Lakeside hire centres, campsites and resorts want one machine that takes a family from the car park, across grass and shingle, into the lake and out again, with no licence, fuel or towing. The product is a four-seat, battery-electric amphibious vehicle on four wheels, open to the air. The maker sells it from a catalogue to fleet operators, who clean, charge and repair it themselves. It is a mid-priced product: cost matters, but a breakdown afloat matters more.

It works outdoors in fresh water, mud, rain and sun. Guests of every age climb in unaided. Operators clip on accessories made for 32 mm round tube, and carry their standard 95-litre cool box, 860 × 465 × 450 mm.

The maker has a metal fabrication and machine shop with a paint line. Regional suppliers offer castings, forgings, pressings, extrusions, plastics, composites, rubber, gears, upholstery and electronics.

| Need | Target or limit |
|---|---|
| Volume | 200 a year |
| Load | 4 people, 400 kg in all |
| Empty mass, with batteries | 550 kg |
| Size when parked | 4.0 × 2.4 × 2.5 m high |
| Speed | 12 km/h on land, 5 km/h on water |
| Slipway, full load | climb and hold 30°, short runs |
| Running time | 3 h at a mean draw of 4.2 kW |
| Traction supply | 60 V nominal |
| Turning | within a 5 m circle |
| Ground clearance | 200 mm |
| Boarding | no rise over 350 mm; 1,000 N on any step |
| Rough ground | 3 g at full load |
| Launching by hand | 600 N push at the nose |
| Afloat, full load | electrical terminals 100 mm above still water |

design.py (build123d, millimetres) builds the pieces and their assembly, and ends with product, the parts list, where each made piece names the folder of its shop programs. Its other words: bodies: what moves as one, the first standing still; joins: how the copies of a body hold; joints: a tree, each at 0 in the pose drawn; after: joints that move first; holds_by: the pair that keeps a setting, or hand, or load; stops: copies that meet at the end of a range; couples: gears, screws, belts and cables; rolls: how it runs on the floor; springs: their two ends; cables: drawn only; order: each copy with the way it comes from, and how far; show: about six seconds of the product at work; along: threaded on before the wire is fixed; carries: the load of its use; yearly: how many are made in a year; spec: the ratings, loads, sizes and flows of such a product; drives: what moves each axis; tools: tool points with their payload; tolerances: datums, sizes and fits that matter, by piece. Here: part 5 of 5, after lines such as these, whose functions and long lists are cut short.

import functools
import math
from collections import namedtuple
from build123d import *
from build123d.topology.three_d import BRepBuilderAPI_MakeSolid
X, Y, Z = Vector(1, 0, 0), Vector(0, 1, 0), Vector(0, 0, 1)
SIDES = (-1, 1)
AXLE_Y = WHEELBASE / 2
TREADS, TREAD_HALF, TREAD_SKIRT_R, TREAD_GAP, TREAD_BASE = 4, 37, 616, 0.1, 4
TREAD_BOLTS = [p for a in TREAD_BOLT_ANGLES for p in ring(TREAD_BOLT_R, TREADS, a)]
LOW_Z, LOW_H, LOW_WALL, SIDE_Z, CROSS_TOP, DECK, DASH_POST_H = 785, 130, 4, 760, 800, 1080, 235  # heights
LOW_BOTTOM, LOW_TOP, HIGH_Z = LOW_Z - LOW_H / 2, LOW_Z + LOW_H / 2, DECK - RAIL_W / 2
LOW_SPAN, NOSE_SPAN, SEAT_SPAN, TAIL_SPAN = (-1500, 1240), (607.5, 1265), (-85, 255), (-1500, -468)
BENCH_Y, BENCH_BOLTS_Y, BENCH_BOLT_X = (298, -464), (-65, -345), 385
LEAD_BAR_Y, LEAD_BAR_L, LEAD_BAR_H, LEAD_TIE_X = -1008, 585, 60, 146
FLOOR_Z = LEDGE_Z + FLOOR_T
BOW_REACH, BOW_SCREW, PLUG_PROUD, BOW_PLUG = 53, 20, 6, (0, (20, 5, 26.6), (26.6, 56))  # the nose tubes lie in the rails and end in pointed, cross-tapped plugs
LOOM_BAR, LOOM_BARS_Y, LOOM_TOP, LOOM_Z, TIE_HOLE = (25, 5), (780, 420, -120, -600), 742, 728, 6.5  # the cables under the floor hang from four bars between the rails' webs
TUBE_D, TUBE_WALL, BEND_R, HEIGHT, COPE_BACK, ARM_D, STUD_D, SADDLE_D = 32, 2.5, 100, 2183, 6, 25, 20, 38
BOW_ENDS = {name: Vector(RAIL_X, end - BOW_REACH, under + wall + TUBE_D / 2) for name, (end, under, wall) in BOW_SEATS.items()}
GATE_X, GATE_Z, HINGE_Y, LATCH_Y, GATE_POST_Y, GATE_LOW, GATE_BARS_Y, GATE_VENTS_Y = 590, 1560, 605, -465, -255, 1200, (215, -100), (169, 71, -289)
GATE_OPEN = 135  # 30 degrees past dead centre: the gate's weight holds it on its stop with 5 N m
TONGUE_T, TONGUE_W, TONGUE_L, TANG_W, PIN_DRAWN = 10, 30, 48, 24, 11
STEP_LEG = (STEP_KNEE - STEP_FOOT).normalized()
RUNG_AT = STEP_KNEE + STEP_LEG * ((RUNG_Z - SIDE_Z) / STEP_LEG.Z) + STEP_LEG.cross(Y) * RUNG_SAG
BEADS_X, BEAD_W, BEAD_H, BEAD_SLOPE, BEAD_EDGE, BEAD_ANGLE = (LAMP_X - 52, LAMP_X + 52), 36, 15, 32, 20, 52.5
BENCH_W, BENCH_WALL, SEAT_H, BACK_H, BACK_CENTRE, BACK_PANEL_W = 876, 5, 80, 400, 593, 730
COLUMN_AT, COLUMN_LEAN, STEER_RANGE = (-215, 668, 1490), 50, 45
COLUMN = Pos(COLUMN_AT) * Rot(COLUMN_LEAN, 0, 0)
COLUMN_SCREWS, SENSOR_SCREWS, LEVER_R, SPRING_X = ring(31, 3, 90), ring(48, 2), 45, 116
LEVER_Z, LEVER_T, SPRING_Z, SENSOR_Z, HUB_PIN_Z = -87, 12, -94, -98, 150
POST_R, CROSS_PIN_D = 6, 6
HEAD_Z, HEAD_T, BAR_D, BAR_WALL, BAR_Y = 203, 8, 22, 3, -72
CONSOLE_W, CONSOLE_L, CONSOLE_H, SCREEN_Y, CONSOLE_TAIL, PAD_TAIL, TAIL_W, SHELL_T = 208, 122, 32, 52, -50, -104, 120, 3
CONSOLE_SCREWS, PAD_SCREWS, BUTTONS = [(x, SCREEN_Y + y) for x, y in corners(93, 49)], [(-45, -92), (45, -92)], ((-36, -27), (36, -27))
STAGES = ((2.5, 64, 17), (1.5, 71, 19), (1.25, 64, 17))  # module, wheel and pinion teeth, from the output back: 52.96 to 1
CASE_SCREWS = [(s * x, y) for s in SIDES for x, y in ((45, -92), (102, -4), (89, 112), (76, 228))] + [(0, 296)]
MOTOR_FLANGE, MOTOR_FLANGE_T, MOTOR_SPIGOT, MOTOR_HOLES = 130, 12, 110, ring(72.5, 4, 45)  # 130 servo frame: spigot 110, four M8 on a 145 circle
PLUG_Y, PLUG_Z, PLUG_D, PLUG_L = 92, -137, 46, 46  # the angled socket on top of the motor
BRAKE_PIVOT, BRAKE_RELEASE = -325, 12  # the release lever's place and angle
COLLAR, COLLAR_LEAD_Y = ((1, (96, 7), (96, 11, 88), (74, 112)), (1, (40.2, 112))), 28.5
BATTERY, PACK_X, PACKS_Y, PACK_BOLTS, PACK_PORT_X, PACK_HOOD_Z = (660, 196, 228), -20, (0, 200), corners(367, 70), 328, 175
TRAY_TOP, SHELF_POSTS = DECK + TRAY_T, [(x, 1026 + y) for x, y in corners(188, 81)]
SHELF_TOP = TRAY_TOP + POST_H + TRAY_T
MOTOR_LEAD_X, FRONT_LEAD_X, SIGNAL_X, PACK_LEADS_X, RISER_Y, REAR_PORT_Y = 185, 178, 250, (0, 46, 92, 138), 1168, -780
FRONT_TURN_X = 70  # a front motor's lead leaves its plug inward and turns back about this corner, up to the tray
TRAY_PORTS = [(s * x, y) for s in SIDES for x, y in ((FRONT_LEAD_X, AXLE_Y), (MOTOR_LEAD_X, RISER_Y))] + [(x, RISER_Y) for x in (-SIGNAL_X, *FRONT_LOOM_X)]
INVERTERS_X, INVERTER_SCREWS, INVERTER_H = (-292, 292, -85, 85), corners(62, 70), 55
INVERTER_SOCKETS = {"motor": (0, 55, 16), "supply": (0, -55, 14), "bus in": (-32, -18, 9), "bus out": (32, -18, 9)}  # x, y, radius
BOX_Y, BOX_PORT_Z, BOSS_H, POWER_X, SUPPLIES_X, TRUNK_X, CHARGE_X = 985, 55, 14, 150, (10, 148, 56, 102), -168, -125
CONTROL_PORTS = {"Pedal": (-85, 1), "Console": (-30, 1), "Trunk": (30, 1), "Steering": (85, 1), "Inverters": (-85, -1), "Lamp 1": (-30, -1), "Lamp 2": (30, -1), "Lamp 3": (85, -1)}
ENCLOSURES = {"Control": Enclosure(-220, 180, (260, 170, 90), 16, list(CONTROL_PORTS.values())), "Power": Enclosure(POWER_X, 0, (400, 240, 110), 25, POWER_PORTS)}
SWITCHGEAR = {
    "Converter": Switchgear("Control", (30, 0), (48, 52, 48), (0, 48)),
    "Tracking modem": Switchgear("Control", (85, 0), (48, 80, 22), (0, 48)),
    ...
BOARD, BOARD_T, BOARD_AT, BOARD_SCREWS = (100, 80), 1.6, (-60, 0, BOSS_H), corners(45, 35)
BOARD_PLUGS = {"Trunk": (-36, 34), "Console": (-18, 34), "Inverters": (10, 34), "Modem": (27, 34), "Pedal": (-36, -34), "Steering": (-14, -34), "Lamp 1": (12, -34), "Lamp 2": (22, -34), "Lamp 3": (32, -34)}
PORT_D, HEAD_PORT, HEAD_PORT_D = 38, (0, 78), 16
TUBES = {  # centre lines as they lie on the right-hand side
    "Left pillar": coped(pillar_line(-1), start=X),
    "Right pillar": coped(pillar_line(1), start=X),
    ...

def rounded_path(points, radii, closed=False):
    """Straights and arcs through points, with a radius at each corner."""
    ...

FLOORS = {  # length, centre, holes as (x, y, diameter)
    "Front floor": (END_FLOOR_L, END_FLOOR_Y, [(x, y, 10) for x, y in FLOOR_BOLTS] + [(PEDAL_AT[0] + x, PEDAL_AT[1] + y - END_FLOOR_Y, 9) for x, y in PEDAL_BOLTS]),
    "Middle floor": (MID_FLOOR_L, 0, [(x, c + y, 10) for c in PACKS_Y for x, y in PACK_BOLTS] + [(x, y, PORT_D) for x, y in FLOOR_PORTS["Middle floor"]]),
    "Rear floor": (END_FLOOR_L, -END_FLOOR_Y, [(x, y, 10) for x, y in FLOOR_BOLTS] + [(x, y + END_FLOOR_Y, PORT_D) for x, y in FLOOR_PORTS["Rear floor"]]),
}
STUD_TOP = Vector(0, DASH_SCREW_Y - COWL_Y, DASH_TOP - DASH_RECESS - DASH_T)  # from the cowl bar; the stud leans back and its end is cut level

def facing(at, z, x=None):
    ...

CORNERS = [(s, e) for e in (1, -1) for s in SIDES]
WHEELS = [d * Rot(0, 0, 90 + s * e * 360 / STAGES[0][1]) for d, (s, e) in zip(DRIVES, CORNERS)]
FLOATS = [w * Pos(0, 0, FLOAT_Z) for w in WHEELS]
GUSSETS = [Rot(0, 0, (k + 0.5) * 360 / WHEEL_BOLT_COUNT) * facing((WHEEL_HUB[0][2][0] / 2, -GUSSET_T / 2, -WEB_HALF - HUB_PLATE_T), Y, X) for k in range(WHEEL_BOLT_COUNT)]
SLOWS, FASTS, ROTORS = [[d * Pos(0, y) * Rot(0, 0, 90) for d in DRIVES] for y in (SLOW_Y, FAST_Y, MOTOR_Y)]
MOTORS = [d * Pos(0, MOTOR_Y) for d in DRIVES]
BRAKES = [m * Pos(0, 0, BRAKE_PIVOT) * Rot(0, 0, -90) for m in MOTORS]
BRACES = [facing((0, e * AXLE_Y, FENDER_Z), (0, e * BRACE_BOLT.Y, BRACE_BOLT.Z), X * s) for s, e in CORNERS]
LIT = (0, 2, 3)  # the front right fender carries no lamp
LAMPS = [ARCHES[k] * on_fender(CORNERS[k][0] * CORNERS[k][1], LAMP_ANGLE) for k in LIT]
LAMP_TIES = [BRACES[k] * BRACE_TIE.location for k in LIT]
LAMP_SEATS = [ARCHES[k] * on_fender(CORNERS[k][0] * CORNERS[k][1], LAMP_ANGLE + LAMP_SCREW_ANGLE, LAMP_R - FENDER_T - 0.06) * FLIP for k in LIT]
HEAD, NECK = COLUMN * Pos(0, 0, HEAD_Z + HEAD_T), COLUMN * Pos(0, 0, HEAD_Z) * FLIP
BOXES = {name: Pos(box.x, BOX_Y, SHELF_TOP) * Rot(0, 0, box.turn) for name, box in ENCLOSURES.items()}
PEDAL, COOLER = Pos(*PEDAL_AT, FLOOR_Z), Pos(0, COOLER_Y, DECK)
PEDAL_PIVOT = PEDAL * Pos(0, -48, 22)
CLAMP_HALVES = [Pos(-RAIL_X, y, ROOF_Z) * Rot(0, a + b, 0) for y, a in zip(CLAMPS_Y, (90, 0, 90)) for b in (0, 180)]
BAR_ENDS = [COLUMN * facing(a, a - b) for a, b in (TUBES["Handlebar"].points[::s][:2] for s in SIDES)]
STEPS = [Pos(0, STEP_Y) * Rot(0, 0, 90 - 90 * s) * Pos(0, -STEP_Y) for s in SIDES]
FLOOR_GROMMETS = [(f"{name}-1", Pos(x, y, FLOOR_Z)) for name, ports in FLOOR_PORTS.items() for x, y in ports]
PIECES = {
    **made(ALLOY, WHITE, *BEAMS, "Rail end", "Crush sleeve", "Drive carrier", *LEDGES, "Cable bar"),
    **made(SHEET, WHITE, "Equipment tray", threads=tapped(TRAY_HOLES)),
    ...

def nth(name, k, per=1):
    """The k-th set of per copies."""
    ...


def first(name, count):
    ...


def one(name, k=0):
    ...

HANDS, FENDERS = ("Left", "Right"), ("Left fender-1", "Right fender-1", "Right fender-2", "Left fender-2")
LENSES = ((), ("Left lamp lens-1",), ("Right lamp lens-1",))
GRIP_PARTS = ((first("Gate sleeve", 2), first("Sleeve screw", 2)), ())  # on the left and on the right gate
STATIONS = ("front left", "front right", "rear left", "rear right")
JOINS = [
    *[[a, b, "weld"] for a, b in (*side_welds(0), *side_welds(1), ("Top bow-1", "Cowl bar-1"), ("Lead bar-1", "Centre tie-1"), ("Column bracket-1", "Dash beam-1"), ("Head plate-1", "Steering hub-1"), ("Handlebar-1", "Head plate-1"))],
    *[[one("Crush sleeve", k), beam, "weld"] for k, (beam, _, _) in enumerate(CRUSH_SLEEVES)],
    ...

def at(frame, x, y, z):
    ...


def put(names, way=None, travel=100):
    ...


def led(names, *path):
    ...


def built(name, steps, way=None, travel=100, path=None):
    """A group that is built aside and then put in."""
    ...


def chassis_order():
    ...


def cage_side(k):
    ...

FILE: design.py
def cage_order():
    strut = TUBES["Nose strut"].points
    roof = [*built("left cage side", cage_side(0)), put(["Roof bar-1", "Hoop bar-1", *first("Rear bar", 2)], X), *built("right cage side", cage_side(1), X)]
    return built("cage", [put("Cowl bar-1"), put(first("Dash stud", 2), STUD_TOP), put(first("Front post", 2), -Z), put(first("Post foot", 2), -Z), put(["Top bow-1", "Middle bow-1"], Y),
                          put(first("Nose strut", 2), strut[2] - strut[3]), put("Bumper bow-1", -Y * 0.2 - Z, 60), put("Lower bow-1", strut[0] - strut[1]), put(first("Bow plug", 4), -Y, 55),
                          *built("roof", roof, -Y)], path=[Z * 3, Y * (NOSE_SPAN[1] - BOW_ENDS["Lower bow"].Y + PLUG_PROUD + 2), Z * 900])


def drive_order(k):
    n, out = lambda name: one(name, k), X * CORNERS[k][0]
    cups, cones, seals = (nth(name, k, 2) for name in ("Wheel bearing cup", "Wheel bearing cone", "Wheel seal"))
    slow_rings, fast_rings = (nth(f"{name} bearing outer", k, 2) for name in ("Slow", "Fast"))
    group = lambda name, steps, way, travel=200: built(f"{STATIONS[k]} {name}", steps, way, travel)
    # NJ bearings come apart: their inner rings are pressed onto the shaft on the bench, and the outer rings with the rollers slide into the case
    lay = lambda name, way: group(f"{name.lower()} shaft set", [put(n(f"{name} pinion shaft")), put(n(f"{name} key"), Z, 40), put(n(f"{name} gear"), way),
                                                                *[put(c, w) for c, w in zip(nth(f"{name} bearing inner", k, 2), (out, -out))]], -out)
    return [*group("drive", [
        put(n("Outer case")), put(nth("Case dowel", k, 2), -out),
        *group("axle", [put(n("Axle housing")), put(n("Axle O ring"), -out), put(cups[0], -out), put([cups[1], cones[1]], out), put(seals[0], out), put(seals[1], out)], out),
        put(nth("Housing screw", k, 6), out, 200), put(n("Wheel shaft"), out, 250), put(n("Hub key"), Plane(WHEELS[k]).x_dir, 60), put(n("Bearing spacer"), -out, 200), put(cones[0], -out),
        put([slow_rings[0], fast_rings[0]], -out), put(n("Output gear"), -out), put(n("Axle nut"), -out),
        *lay("Fast", out), *lay("Slow", -out), put([slow_rings[1], fast_rings[1]], -out), put(n("Case gasket"), -out), put(n("Inner case"), -out, 200),
        put([*nth("Case screw", k, len(CASE_SCREWS)), *nth("Oil plug", k, 2)], -out),
        *group("motor", [put([n("Motor case"), n("Motor rotor"), n("Brake lever")]), put(n("Motor O ring"), out)], -out),
        *[led(c, out * -40, (at(MOTORS[k], x, y, 0) - MOTORS[k].position) * 2) for c, (x, y) in zip(nth("Flange screw", k, 4), MOTOR_HOLES)],
        led(n("Drive plug"), out * -30, Z * 100)], -Z, 480),
        put([*nth("Mount screw", k, 4), n("Breather")], out, 250)]


def wheel_order(k):
    n, out, plates = lambda name: one(name, k), X * CORNERS[k][0], nth("Hub plate", k, 2)
    treads = [put(c, Plane(FLOATS[k] * Rot(0, 0, i * 360 / TREADS)).x_dir, 300) for i, c in enumerate(nth("Tread", k, TREADS))]
    gussets = [put(c, Plane(FLOATS[k] * p).x_dir, 150) for c, p in zip(nth("Hub gusset", k, len(GUSSETS)), GUSSETS)]
    return [*built(f"{STATIONS[k]} wheel set", [
        put(n("Float wheel")), put(n("Vent boss"), out), put(n("Vent plug"), out), *treads,
        *[put(nth(name, k, len(TREAD_BOLTS)), way, 320) for name, way in (("Tread sleeve", out), ("Tread bolt", out), ("Tread nut", -out))],
        *built(f"{STATIONS[k]} hub", [put(n("Wheel hub")), put(plates[0], out), *gussets, put(n("Hub tube"), out)], -out, 350),
        put(nth("Wheel sleeve", k, 6), out, 350), put(plates[1], out, 250),
        put(nth("Wheel washer", k, 6), out, 250), put(nth("Wheel bolt", k, 6), out, 380), put(nth("Wheel washer", k + 4, 6), -out, 250), put(nth("Wheel nut", k, 6), -out, 250)], out, 450),
        put(n("Hub cap"), out, 330), put(n("Hub washer"), out, 330), put(n("Hub bolt"), out, 520)]


def side_order(k):
    n, out = lambda name, step=0: one(name, k + 2 * step), X * SIDES[k]
    rung = Plane(STEPS[k] * facing(RUNG_AT, Y.cross(STEP_LEG)))
    swung_in = {**put(n("Step rung"), rung.z_dir), "turn": {"at": rung.origin, "axis": rung.z_dir, "angle": 35}}
    return [*built(f"{HANDS[k]} step", [put(n("Step plate")), put(n("Side step"), out), swung_in, put(n("Step hook"), Z)], out, 300), put(n("Gate shim"), -Z), put(nth("Gate washer", k, 2), out),
            put(nth("Step bolt", k, 3) + nth("Gate bolt", k, 2), out), led(nth("Step nut", k, 3) + nth("Gate nut", k, 2), out * -25, Z * -400),
            put(nth("Bow washer", k, 2), -Z), put(nth("Bow screw", k, 2), -Z), put(n("Gate stop"), out),
            *built(f"{HANDS[k]} gate set", [put(n("Gate rail")), put(n("Gate tongue"), Y), put(n("Latch tongue"), -Y), put(nth("Gate bar", k, 2), -Z), put(n("Gate loop"), -Z),
                                            *[put(names, Z) for names in GRIP_PARTS[k]]], Z, 1100),
            put(nth("Pivot spacer", k, 2), Z, 700), put(n("Gate pivot"), out, 120), led(n("Pivot nut"), out * -16, Y * -120, out * -180, Z * 900), put([n("Gate latch"), n("Gate pin")], -out), put(n("Tube plug"), out)]


def fender_order(k):
    out, up, brace = X * CORNERS[k][0], Plane(BRACES[k]).z_dir, one("Fender brace", k)
    if k in LIT:
        i = LIT.index(k)
        down = Plane(LAMP_SEATS[i]).z_dir
        crown = [put([one("Marker lamp", i), *LENSES[i]], up), put(one("Lamp washer", i), down, 450), put(one("Lamp screw", i), down, 450), put(one("Crown screw", k), -up, 450),
                 put(one("Lamp tie", i), -Plane(LAMP_TIES[i]).z_dir, 450)]
    else:
        crown = [put("Crown washer-1", up), put(one("Crown screw", k), up), put("Crown nut-1", -up, 450)]
    return [*built(f"{STATIONS[k]} fender set", [put(FENDERS[k]), put(nth("Fender limiter", k, 3), -out), put(brace, -up, 450), *crown], out, 450),
            put(nth("Fender washer", k, 2), out, 450), put([*nth("Fender bolt", k, 2), one("Brace bolt", k)], out, 500),
            led([*nth("Fender nut", k, 2), one("Brace nut", k)], out * -18, Z * -60, Y * CORNERS[k][1] * 1200)]


RAKE = Plane(COLUMN).z_dir
ORDER = [
    *chassis_order(), led([one(n) for n in FLOORS], Z * 70, Y * 2400), led(["Front mat-1", "Middle mat-1", "Rear mat-1"], Z * 70, Y * 2400),
    put(first("Floor grommet", len(FLOOR_GROMMETS)), Z), led(first("Battery", 2), Z * 22, Y * 2400), led(["Pedal base-1", "Pedal-1"], Z * 40, Y * 800),
    led(first("Floor bolt", 10) + first("Pack bolt", 8), Z * 60, Y * 2400), put(first("Floor nut", 10) + first("Pack nut", 8), -Z),
    *[step for k in range(4) for step in drive_order(k)],

    put(first("Inverter", 4), Y, 300), put(first("Tray grommet", len(TRAY_PORTS)), Z), put(first("Tray screw", 16), Z, 220),
    put(["Control box-1", "Power box-1"], Z, 130), put(first("Tray screw", 24)[16:], Z, 130),
    put(["Controller board-1", *[one(name) for name in SWITCHGEAR]], Z, 300), put([*first("Board screw", 4), *first("Unit screw", 2 * len(SWITCHGEAR))], Z, 300),
    put(first("Power link", 2), Z, 300), put(first("Link nut", 4), Z, 300),
    put([*nth("Signal socket", 1, 4), *first("Power gland", 4)], Y, 30), put([*first("Signal socket", 4), *first("Power gland", 9)[4:], "Charge socket-1"], -Y, 30),
    put(["Control lid-1", "Power lid-1"], Z, 300), put(first("Lid screw", 8), Z, 300),
    put("Grab bar-1", -Y), put(first("Grab bolt", 2), Y), put(["Spring post-2", "Spring post-3"], -RAKE),
    *cage_order(), *[put(one(name, k), Plane(p).z_dir) for name in ("Clamp half", "Clamp screw") for k, p in enumerate(CLAMP_HALVES)],
    *[led(nth(name, k, 2) + nth(name, k + 2, 2), Z * 80, X * s * 600) for k, s in enumerate(SIDES) for name in ("Foot washer", "Foot bolt")],
    *[led(nth("Foot nut", k, 2) + nth("Foot nut", k + 2, 2), Z * -40, X * s * 600) for k, s in enumerate(SIDES)],
    *[step for k in (1, 0) for step in built(f"bench {k + 1}", [put(one("Bench", k)), put(nth("Bench insert", k, 4), -Z)], path=[Z * 20, Y * (BENCH_Y[0] - BENCH_Y[k] + 20), X * 1500])],
    led(first("Bench bolt", 8), Z * -68, Y * 2400), led("Dashboard-1", Z * 40, Vector(0, 300, 450)),
    put(first("Dash washer", 2), Z), put(first("Dash screw", 2), Z),
    *built("column", [
        put("Column housing-1"), put("Column bush-1", -RAKE), put(["Column bush-2", "Column collar-1"], RAKE, 150),
        *built("steering head", [
            put("Steering hub-1"), put("Head plate-1", RAKE), put("Handlebar-1", RAKE), put("Column shaft-1", -RAKE), put("Hub pin-1", X), put("Steering magnet-1", -RAKE), put(["Bar pad-1", "Head grommet-1"], RAKE),
            *[put(one("Bar plug", k), Plane(p).z_dir, 30) for k, p in enumerate(BAR_ENDS)],
            *built("console set", [put("Console-1"), put("Display-1", -RAKE), put(["Stop button-1", "Direction switch-1"], RAKE), put("Button nut-1", -RAKE)], RAKE),
            put(first("Console screw", 6), -RAKE), put("Console neck-1", -RAKE, 320), put(first("Neck screw", 2), -RAKE)], RAKE, 250)], RAKE, 150),
    led(first("Column screw", 3), RAKE * -130, Z * -150, X * -900), *built("lever set", [put("Steering lever-1"), put("Spring post-1", RAKE)], -RAKE), led("Lever pin-1", X * 60, RAKE * -110, Z * -150, X * -960),
    put(first("Centring spring", 2), -RAKE), put(first("Sensor spacer", 2), -RAKE), put("Steering sensor-1", -RAKE), put(first("Sensor screw", 2), -RAKE),
    *side_order(0), *side_order(1), *[step for k in range(4) for step in (*fender_order(k), *wheel_order(k))],
    led(["Cooler box-1", "Cooler lid-1", *first("Cooler handle", 2)], Z * 340, X * 1700), put(first("Cooler bolt", 4), -Z, 70),
]


# Bodies and joints

def drive_bodies(k):
    of = lambda *kinds: [c for kind in kinds for c in (nth(kind, k) if isinstance(kind, str) else nth(kind[0], k, kind[1]))]
    return {"wheel": of("Float wheel", "Vent boss", "Vent plug", ("Tread", TREADS), *[(f"Tread {part}", len(TREAD_BOLTS)) for part in ("sleeve", "bolt", "nut")],
                        "Wheel hub", "Hub tube", ("Hub plate", 2), ("Hub gusset", len(GUSSETS)), ("Wheel sleeve", 6), ("Wheel bolt", 6), ("Wheel nut", 6), "Hub cap", "Hub washer", "Hub bolt", "Hub key",
                        "Wheel shaft", "Bearing spacer", "Output gear", "Axle nut", ("Wheel bearing cone", 2)) + nth("Wheel washer", k, 6) + nth("Wheel washer", k + 4, 6),
            "slow shaft": of("Slow pinion shaft", "Slow gear", "Slow key", ("Slow bearing inner", 2)),
            "fast shaft": of("Fast pinion shaft", "Fast gear", "Fast key", ("Fast bearing inner", 2)),
            "rotor": of("Motor rotor"),
            "brake lever": of("Brake lever")}


SHAFTS = {"wheel": WHEELS, "slow shaft": SLOWS, "fast shaft": FASTS, "rotor": ROTORS}
MESHES = (("slow shaft", "wheel", "Slow pinion shaft", "Output gear"), ("fast shaft", "slow shaft", "Fast pinion shaft", "Slow gear"), ("rotor", "fast shaft", "Motor rotor", "Fast gear"))


# Cables

def cable(d, finish, *points):
    """A lead on the frame, led round its corners at three diameters and more."""
    edges = rounded_path(points, [3.2 * d] * len(points)).order_edges()
    return {"d": d, "finish": finish, "through": [["frame", e @ t, e % t] for e, t in [(edges[0], 0), *[(e, 1) for e in edges]]]}


def port(name, x, side, *reaches):
    """Points on the axis of a gland or socket, from the outside of its box."""
    return [at(BOXES[name], x, side * (ENCLOSURES[name].size[1] / 2 + reach), BOX_PORT_Z) for reach in reaches]


def plug_in(name, reach):
    """Into a socket of the control box."""
    return port("Control", *CONTROL_PORTS[name], reach, 24)


def board_plug(name, high=BOX_PORT_Z):
    """Down into a plug on the controller board."""
    x, y = BOARD_PLUGS[name]
    return [at(BOXES["Control"], BOARD_AT[0] + x + 1.25, y, z) for z in (high, BOSS_H + BOARD_T + 0.5)]


def inside(name, *points):
    return [at(BOXES[name], *p) for p in points]


def socket(k, name, rise):
    """Down onto a socket of one inverter."""
    x, y, _ = INVERTER_SOCKETS[name]
    return [Vector(INVERTERS_X[k] + x, AXLE_Y + y, TRAY_TOP + INVERTER_H + 14 + z) for z in (rise, 0)]


def drive_cables(k):
    """Motor lead and supply. The rear drives' leads pass under the lead bar, down through the floor and forward under it; all rise through the tray."""
    s, e = CORNERS[k]
    x, plug = s * MOTOR_LEAD_X, at(MOTORS[k], 0, PLUG_Y, PLUG_Z - PLUG_L)
    motor, supply = socket(k, "motor", 60), socket(k, "supply", 51)
    if e > 0:
        motor_way = [(s * FRONT_TURN_X, AXLE_Y, plug.Z), (s * FRONT_LEAD_X, AXLE_Y, DECK), (s * FRONT_LEAD_X, AXLE_Y, motor[0].Z)]
    else:
        motor_way = [*[(s * LEAD_TIE_X, y, plug.Z) for y in (-AXLE_Y, -930)], *[(x, y, z) for y, z in ((REAR_PORT_Y, plug.Z), (REAR_PORT_Y, LOOM_Z), (RISER_Y, LOOM_Z), (RISER_Y, motor[0].Z))]]
    feed = port("Power", SUPPLIES_X[k], -1, -50, 125 - 0.3 * SUPPLIES_X[k])
    return [cable(18, SIGNAL, plug, *motor_way, *motor),
            cable(15, POWER, *feed, (feed[1].X, feed[1].Y, supply[0].Z), (INVERTERS_X[k], 880, supply[0].Z), *supply)]


def pack_cable(i):
    """One core from a pack's hood to the power box: first both minus poles, then both plus poles."""
    x, y, hood = PACK_LEADS_X[i], PACKS_Y[i % 2] + 6 * SIDES[i // 2], PACK_PORT_X - 4
    end = inside("Power", (x - POWER_X, 60, BOX_PORT_Z)) if i > 1 else inside("Power", *[(u, 12 * i - 29, BOX_PORT_Z) for u in (x - POWER_X, -40)])
    return cable(10, POWER, (hood, y, FLOOR_Z + PACK_HOOD_Z), (hood, y, CROSSING_Z), (x, y, CROSSING_Z), (x, y + 130, LOOM_Z), (x, RISER_Y, LOOM_Z), (x, RISER_Y, end[0].Z), *end)


def lamp_cable(i):
    """Down the fender's brace, over the main rail, forward, and up through the tray."""
    s, e = CORNERS[LIT[i]]
    x, over = 9 - 6 * i - SIGNAL_X, LOW_TOP + 30
    down = [*[at(LAMPS[i], 0, 0, z) for z in (1, -34 - BEAD_H)], *[at(LAMP_TIES[i], 0, v, LOOM_Z - LOOM_TOP) for v in (85, -115)], (s * 474, e * 810, over), (s * 392, e * 810, over)]
    along = ([(x, 900, 1005), (x, RISER_Y, 1005)] if e > 0 else
             [(s * 392, -872, over), (s * 392, -872, CROSSING_Z), (x, -850, CROSSING_Z - 6 * i), (x, -700, LOOM_Z), (x, RISER_Y, LOOM_Z)])
    return cable(5, SIGNAL, *down, *along, (x, RISER_Y, SHELF_TOP), *plug_in(f"Lamp {i + 1}", 90))


POWER, SIGNAL, CROSSING_Z = "orange rubber", "black rubber", LOOM_Z - 28
CONSOLE_LEAD = cable(6, SIGNAL, at(COLUMN, 0, COLLAR_LEAD_Y, 112), at(COLUMN, 0, COLLAR_LEAD_Y, -14), at(COLUMN, 0, 58, -50), at(COLUMN, 0, 58, -150), *plug_in("Console", 70))
CONSOLE_LEAD["through"][:0] = [["steering", at(HEAD, *HEAD_PORT, z), -RAKE] for z in (CONSOLE_H - 15, -HEAD_T - 2)]

# 60 V, 220 A: two packs, each with its isolator and fuse, by four single 25 mm2 cores (10 thick, 110 A each) to the power box; there 100 mm2 copper links join main fuse (250 A), contactor and busbar block.
#   From the block a 10 mm2 twin (15 thick, 55 A, fused at 70) runs to each inverter; both poles are isolated from the frame. The lugs under the units' hoods are left out
# Each inverter feeds its motor by a hybrid cable (18 thick: 3 x 10 mm2 for 43 A lasting and 145 A peak, with Hall sensors, thermistor and the pair for its 24 V 1.7 A holding brake).
# 12 V, 10 A: the trunk takes 60 V from the 5 A fuse to the converter in the control box, and brings a standing 12 V pair (1 mm2) back to the stop relay and the charge relay.
#   Its other three cores are the stop signal, the coil's return and the interlock; the controller board switches that return and the lamps, and feeds display and modem.
# 5 V, 0.1 A: from the board to the pedal and the steering sensor. CAN joins board, display, modem, the four inverters and the BMS of both packs.
# Lifting the pedal brakes by the motors, in proportion; charging ends at 95%, which leaves room for that. At rest, or without CAN, the holding brakes fall in.
# The stop button, by the display's plug and the console lead, breaks only the inputs of the stop relay and the board: the motors brake for 1.5 s, then the relay takes the standing 12 V off the contactor's coil and the brakes fall in.
# A plug in the charge socket bridges its interlock pin. The charge relay then joins the socket to the 63 A fuse, breaks the contactor's coil circuit and tells the board.
CABLES = [
    *[c for k in range(4) for c in drive_cables(k)], *[pack_cable(i) for i in range(4)], *[lamp_cable(i) for i in range(3)], CONSOLE_LEAD,
    # main fuse and minus bar to the branch fuses, these to the relays, charge socket to its relay, stop relay to the coil
    *[cable(d, POWER, *inside("Power", *points)) for d, *points in (
        (7, (-70, 20, 36), (-70, -20, 36)), (7, (-40, -45, 34), (-60, -45, 34)), (14, (-100, -60, 32), (-105, -60, 32)), (4, (-145, -60, 32), (-153, -60, 32)),
        (14, (CHARGE_X, -106, BOX_PORT_Z), (CHARGE_X, -88, BOX_PORT_Z)), (4, (TRUNK_X, -36, 27), (TRUNK_X, 5, 27), (60, 5, 27), (82, 24, 27)))],
    cable(9, SIGNAL, *port("Power", TRUNK_X, -1, -32, 65), *plug_in("Trunk", 100)),
    cable(6, SIGNAL, *port("Control", *CONTROL_PORTS["Trunk"], -8, -59)),
    cable(4, SIGNAL, *inside("Control", (6, 12, 45)), *board_plug("Trunk", 45)),
    cable(4, SIGNAL, *inside("Control", (72, 20, 36), (72, 20, 74)), *board_plug("Modem", 74)),
    *[cable(4, SIGNAL, *port("Control", *place, -8, -24), *inside("Control", *[(-12, 46, 64)] * (name == "Steering")), *board_plug(name)) for name, place in CONTROL_PORTS.items() if name != "Trunk"],
    cable(6, SIGNAL, *plug_in("Inverters", 80)[::-1], (-135, 1150, 1256), (-324, 1150, 1256), *socket(0, "bus in", 102)),
    *[cable(6, SIGNAL, *socket(a, "bus out", 26)[::-1], *socket(b, "bus in", 26)) for a, b in ((0, 2), (2, 3), (3, 1))],
    cable(6, SIGNAL, *socket(1, "bus out", 102)[::-1], (SIGNAL_X, RISER_Y, 1256), (SIGNAL_X, RISER_Y, LOOM_Z), (SIGNAL_X, 380, LOOM_Z),
          *[(PACK_PORT_X + 10, PACKS_Y[1] + y, z) for y, z in ((70, LOOM_Z), (0, LOOM_Z), (0, FLOOR_Z + PACK_HOOD_Z))]),
    cable(6, SIGNAL, *[(PACK_PORT_X, y - 55 * s, FLOOR_Z + PACK_HOOD_Z + 28) for y, s in zip(PACKS_Y, SIDES)]),
    cable(5, SIGNAL, at(PEDAL, 0, 45, 16), at(PEDAL, 0, 75, 16), (-60, 875, 840), (-60, 850, 1140), *plug_in("Pedal", 50)),
    cable(5, SIGNAL, at(COLUMN, 0, 0, SENSOR_Z - 14), at(COLUMN, 0, 0, -150), *plug_in("Steering", 80)),
    *[cable(2.5, SIGNAL, at(HEAD, x, y + reach, 14), at(HEAD, x, SCREEN_Y - 50, 20)) for (x, y), reach in zip(BUTTONS, (8, 11))],
]

product = {
    "name": "Four-seat amphibious vehicle on four paddle float wheels",
    "yearly": 200,
    "pieces": PIECES,
    "bodies": {
        "frame": ["Main rail-1"],
        **{f"{STATIONS[k]} {name}": parts for k in range(4) for name, parts in drive_bodies(k).items()},
        "steering": [*[one(n) for n in ("Column shaft", "Steering hub", "Hub pin", "Steering lever", "Lever pin", "Spring post", "Steering magnet", "Head plate", "Handlebar", "Console", "Bar pad",
                                        "Console neck", "Display", "Stop button", "Button nut", "Direction switch", "Head grommet")], *first("Bar plug", 2), *first("Neck screw", 2), *first("Console screw", 6)],
        "pedal": ["Pedal-1"],
        **{f"{h.lower()} gate": [one("Gate rail", k), one("Gate loop", k), one("Gate tongue", k), one("Latch tongue", k), *nth("Gate bar", k, 2), *sum(GRIP_PARTS[k], [])] for k, h in enumerate(HANDS)},
        **{f"{h.lower()} gate pin": [one("Gate pin", k)] for k, h in enumerate(HANDS)},
    },
    "joins": JOINS,
    "joints": [
        *[{"name": f"{STATIONS[k]} {name}", "type": "hinge", "on": "frame", "moves": f"{STATIONS[k]} {name}", "at": places[k].position, "axis": -X} for k in range(4) for name, places in SHAFTS.items()],
        # the column's angle sets the difference in speed between the two sides
        {"name": "steering", "type": "hinge", "on": "frame", "moves": "steering", "at": COLUMN_AT, "axis": RAKE, "range": [-STEER_RANGE, STEER_RANGE]},
        # pedal and gate pins keep no setting: a spring inside each bought unit takes them back to 0
        {"name": "pedal", "type": "hinge", "on": "frame", "moves": "pedal", "at": PEDAL_PIVOT.position, "axis": -X, "range": [0, 20], "holds_by": ["Pedal base-1", "Pedal-1"]},
        *[{"name": f"{h.lower()} gate pin", "type": "slide", "on": "frame", "moves": f"{h.lower()} gate pin", "at": [s * GATE_X, LATCH_Y, GATE_Z], "axis": X * -s, "range": [0, PIN_DRAWN], "holds_by": [one("Gate latch", k), one("Gate pin", k)]}
          for k, (s, h) in enumerate(zip(SIDES, HANDS))],
        *[{"name": f"{h.lower()} gate", "type": "hinge", "on": "frame", "moves": f"{h.lower()} gate", "at": [s * GATE_X, HINGE_Y, GATE_Z], "axis": -X, "range": [0, GATE_OPEN], "after": {f"{h.lower()} gate pin": PIN_DRAWN}}
          for s, h in zip(SIDES, HANDS)],
        *[{"name": f"{STATIONS[k]} brake lever", "type": "hinge", "on": "frame", "moves": f"{STATIONS[k]} brake lever", "at": BRAKES[k].position, "axis": Z, "range": [0, BRAKE_RELEASE],
           "holds_by": [one("Motor case", k), one("Brake lever", k)]} for k in range(4)],
    ],
    "stops": [*[{"joint": "steering", "at": s * STEER_RANGE, "between": ["Spring post-1", "Column bracket-1"]} for s in SIDES],
              *[{"joint": f"{h.lower()} gate", "at": angle, "between": [one(tongue, k), one(other, k)]}
                for k, h in enumerate(HANDS) for angle, tongue, other in ((0, "Latch tongue", "Latch fork"), (GATE_OPEN, "Gate tongue", "Gate stop"))]],
    "couples": [{"follows": f"{STATIONS[k]} {fast}", "drive": f"{STATIONS[k]} {slow}", "ratio": -teeth / leaves, "between": [one(pinion, k), one(gear, k)]}
                for k in range(4) for (fast, slow, pinion, gear), (_, teeth, leaves) in zip(MESHES, STAGES)],
    "springs": [{"copy": one("Centring spring", k), "from": ["steering", at(COLUMN, s * POST_R, -LEVER_R, SPRING_Z)], "to": ["frame", at(COLUMN, s * (SPRING_X - POST_R), -LEVER_R, SPRING_Z)]} for k, s in enumerate(SIDES)],
    # 9 N m lasting and 30 N m for a minute, through 52.96 to 1 at 90%; 49 rpm is 12 km/h
    # nose up on 30 degrees at rated load the front wheels carry 1440 N and grip with 0.8 of it; each rear wheel must give 1325 N m to climb and hold 1270, and its brake holds 1690
    "drives": [{"joint": f"{STATIONS[k]} wheel", "by": [one("Motor case", k), one("Motor rotor", k)], "rated": 425, "peak": 1425, "speed": 294, "brake": True} for k in range(4)],
    "rolls": {"along": Y, "wheels": [[f"{STATIONS[k]} wheel", *nth("Tread", k, TREADS)] for k in range(4)]},
    "tools": [{"on": one("Bench", k), "at": [0, y - 180, DECK + SEAT_H], "payload_kg": 200} for k, y in enumerate(BENCH_Y)],
    "carries": [{"on": [one(name, k)], "newtons": load} for name, load in (("Bench", 1960), ("Side step", 1000), ("Step rung", 1000)) for k in (0, 1)],
    "cables": CABLES,
    "order": ORDER,
    "show": [
        {"move": {"left gate pin": PIN_DRAWN, "right gate pin": PIN_DRAWN}, "seconds": 0.3},
        {"move": {"left gate": GATE_OPEN, "right gate": GATE_OPEN}, "seconds": 0.9},
        {"move": {"left gate": 0, "right gate": 0}, "seconds": 0.9},
        {"move": {"left gate pin": 0, "right gate pin": 0, "pedal": 20}, "seconds": 0.3},
        {"move": {"roll": 2500}, "seconds": 2},
        {"move": {"steering": 40, "roll": 3200}, "seconds": 0.8},
        {"move": {"steering": 0, "pedal": 0, "roll": 4000}, "seconds": 1},
    ],
    "tolerances": {"Axle housing": {"features": [{"at": [0, 0, z], "size": "JS7"} for z in (0, 110)]}},
    "spec": {"size": [2170, 3556, HEIGHT], "grams": 550000, "volts": 60, "watts": 4200, "run_hours": 3, "use": "vehicle, outdoor, wet"},
}
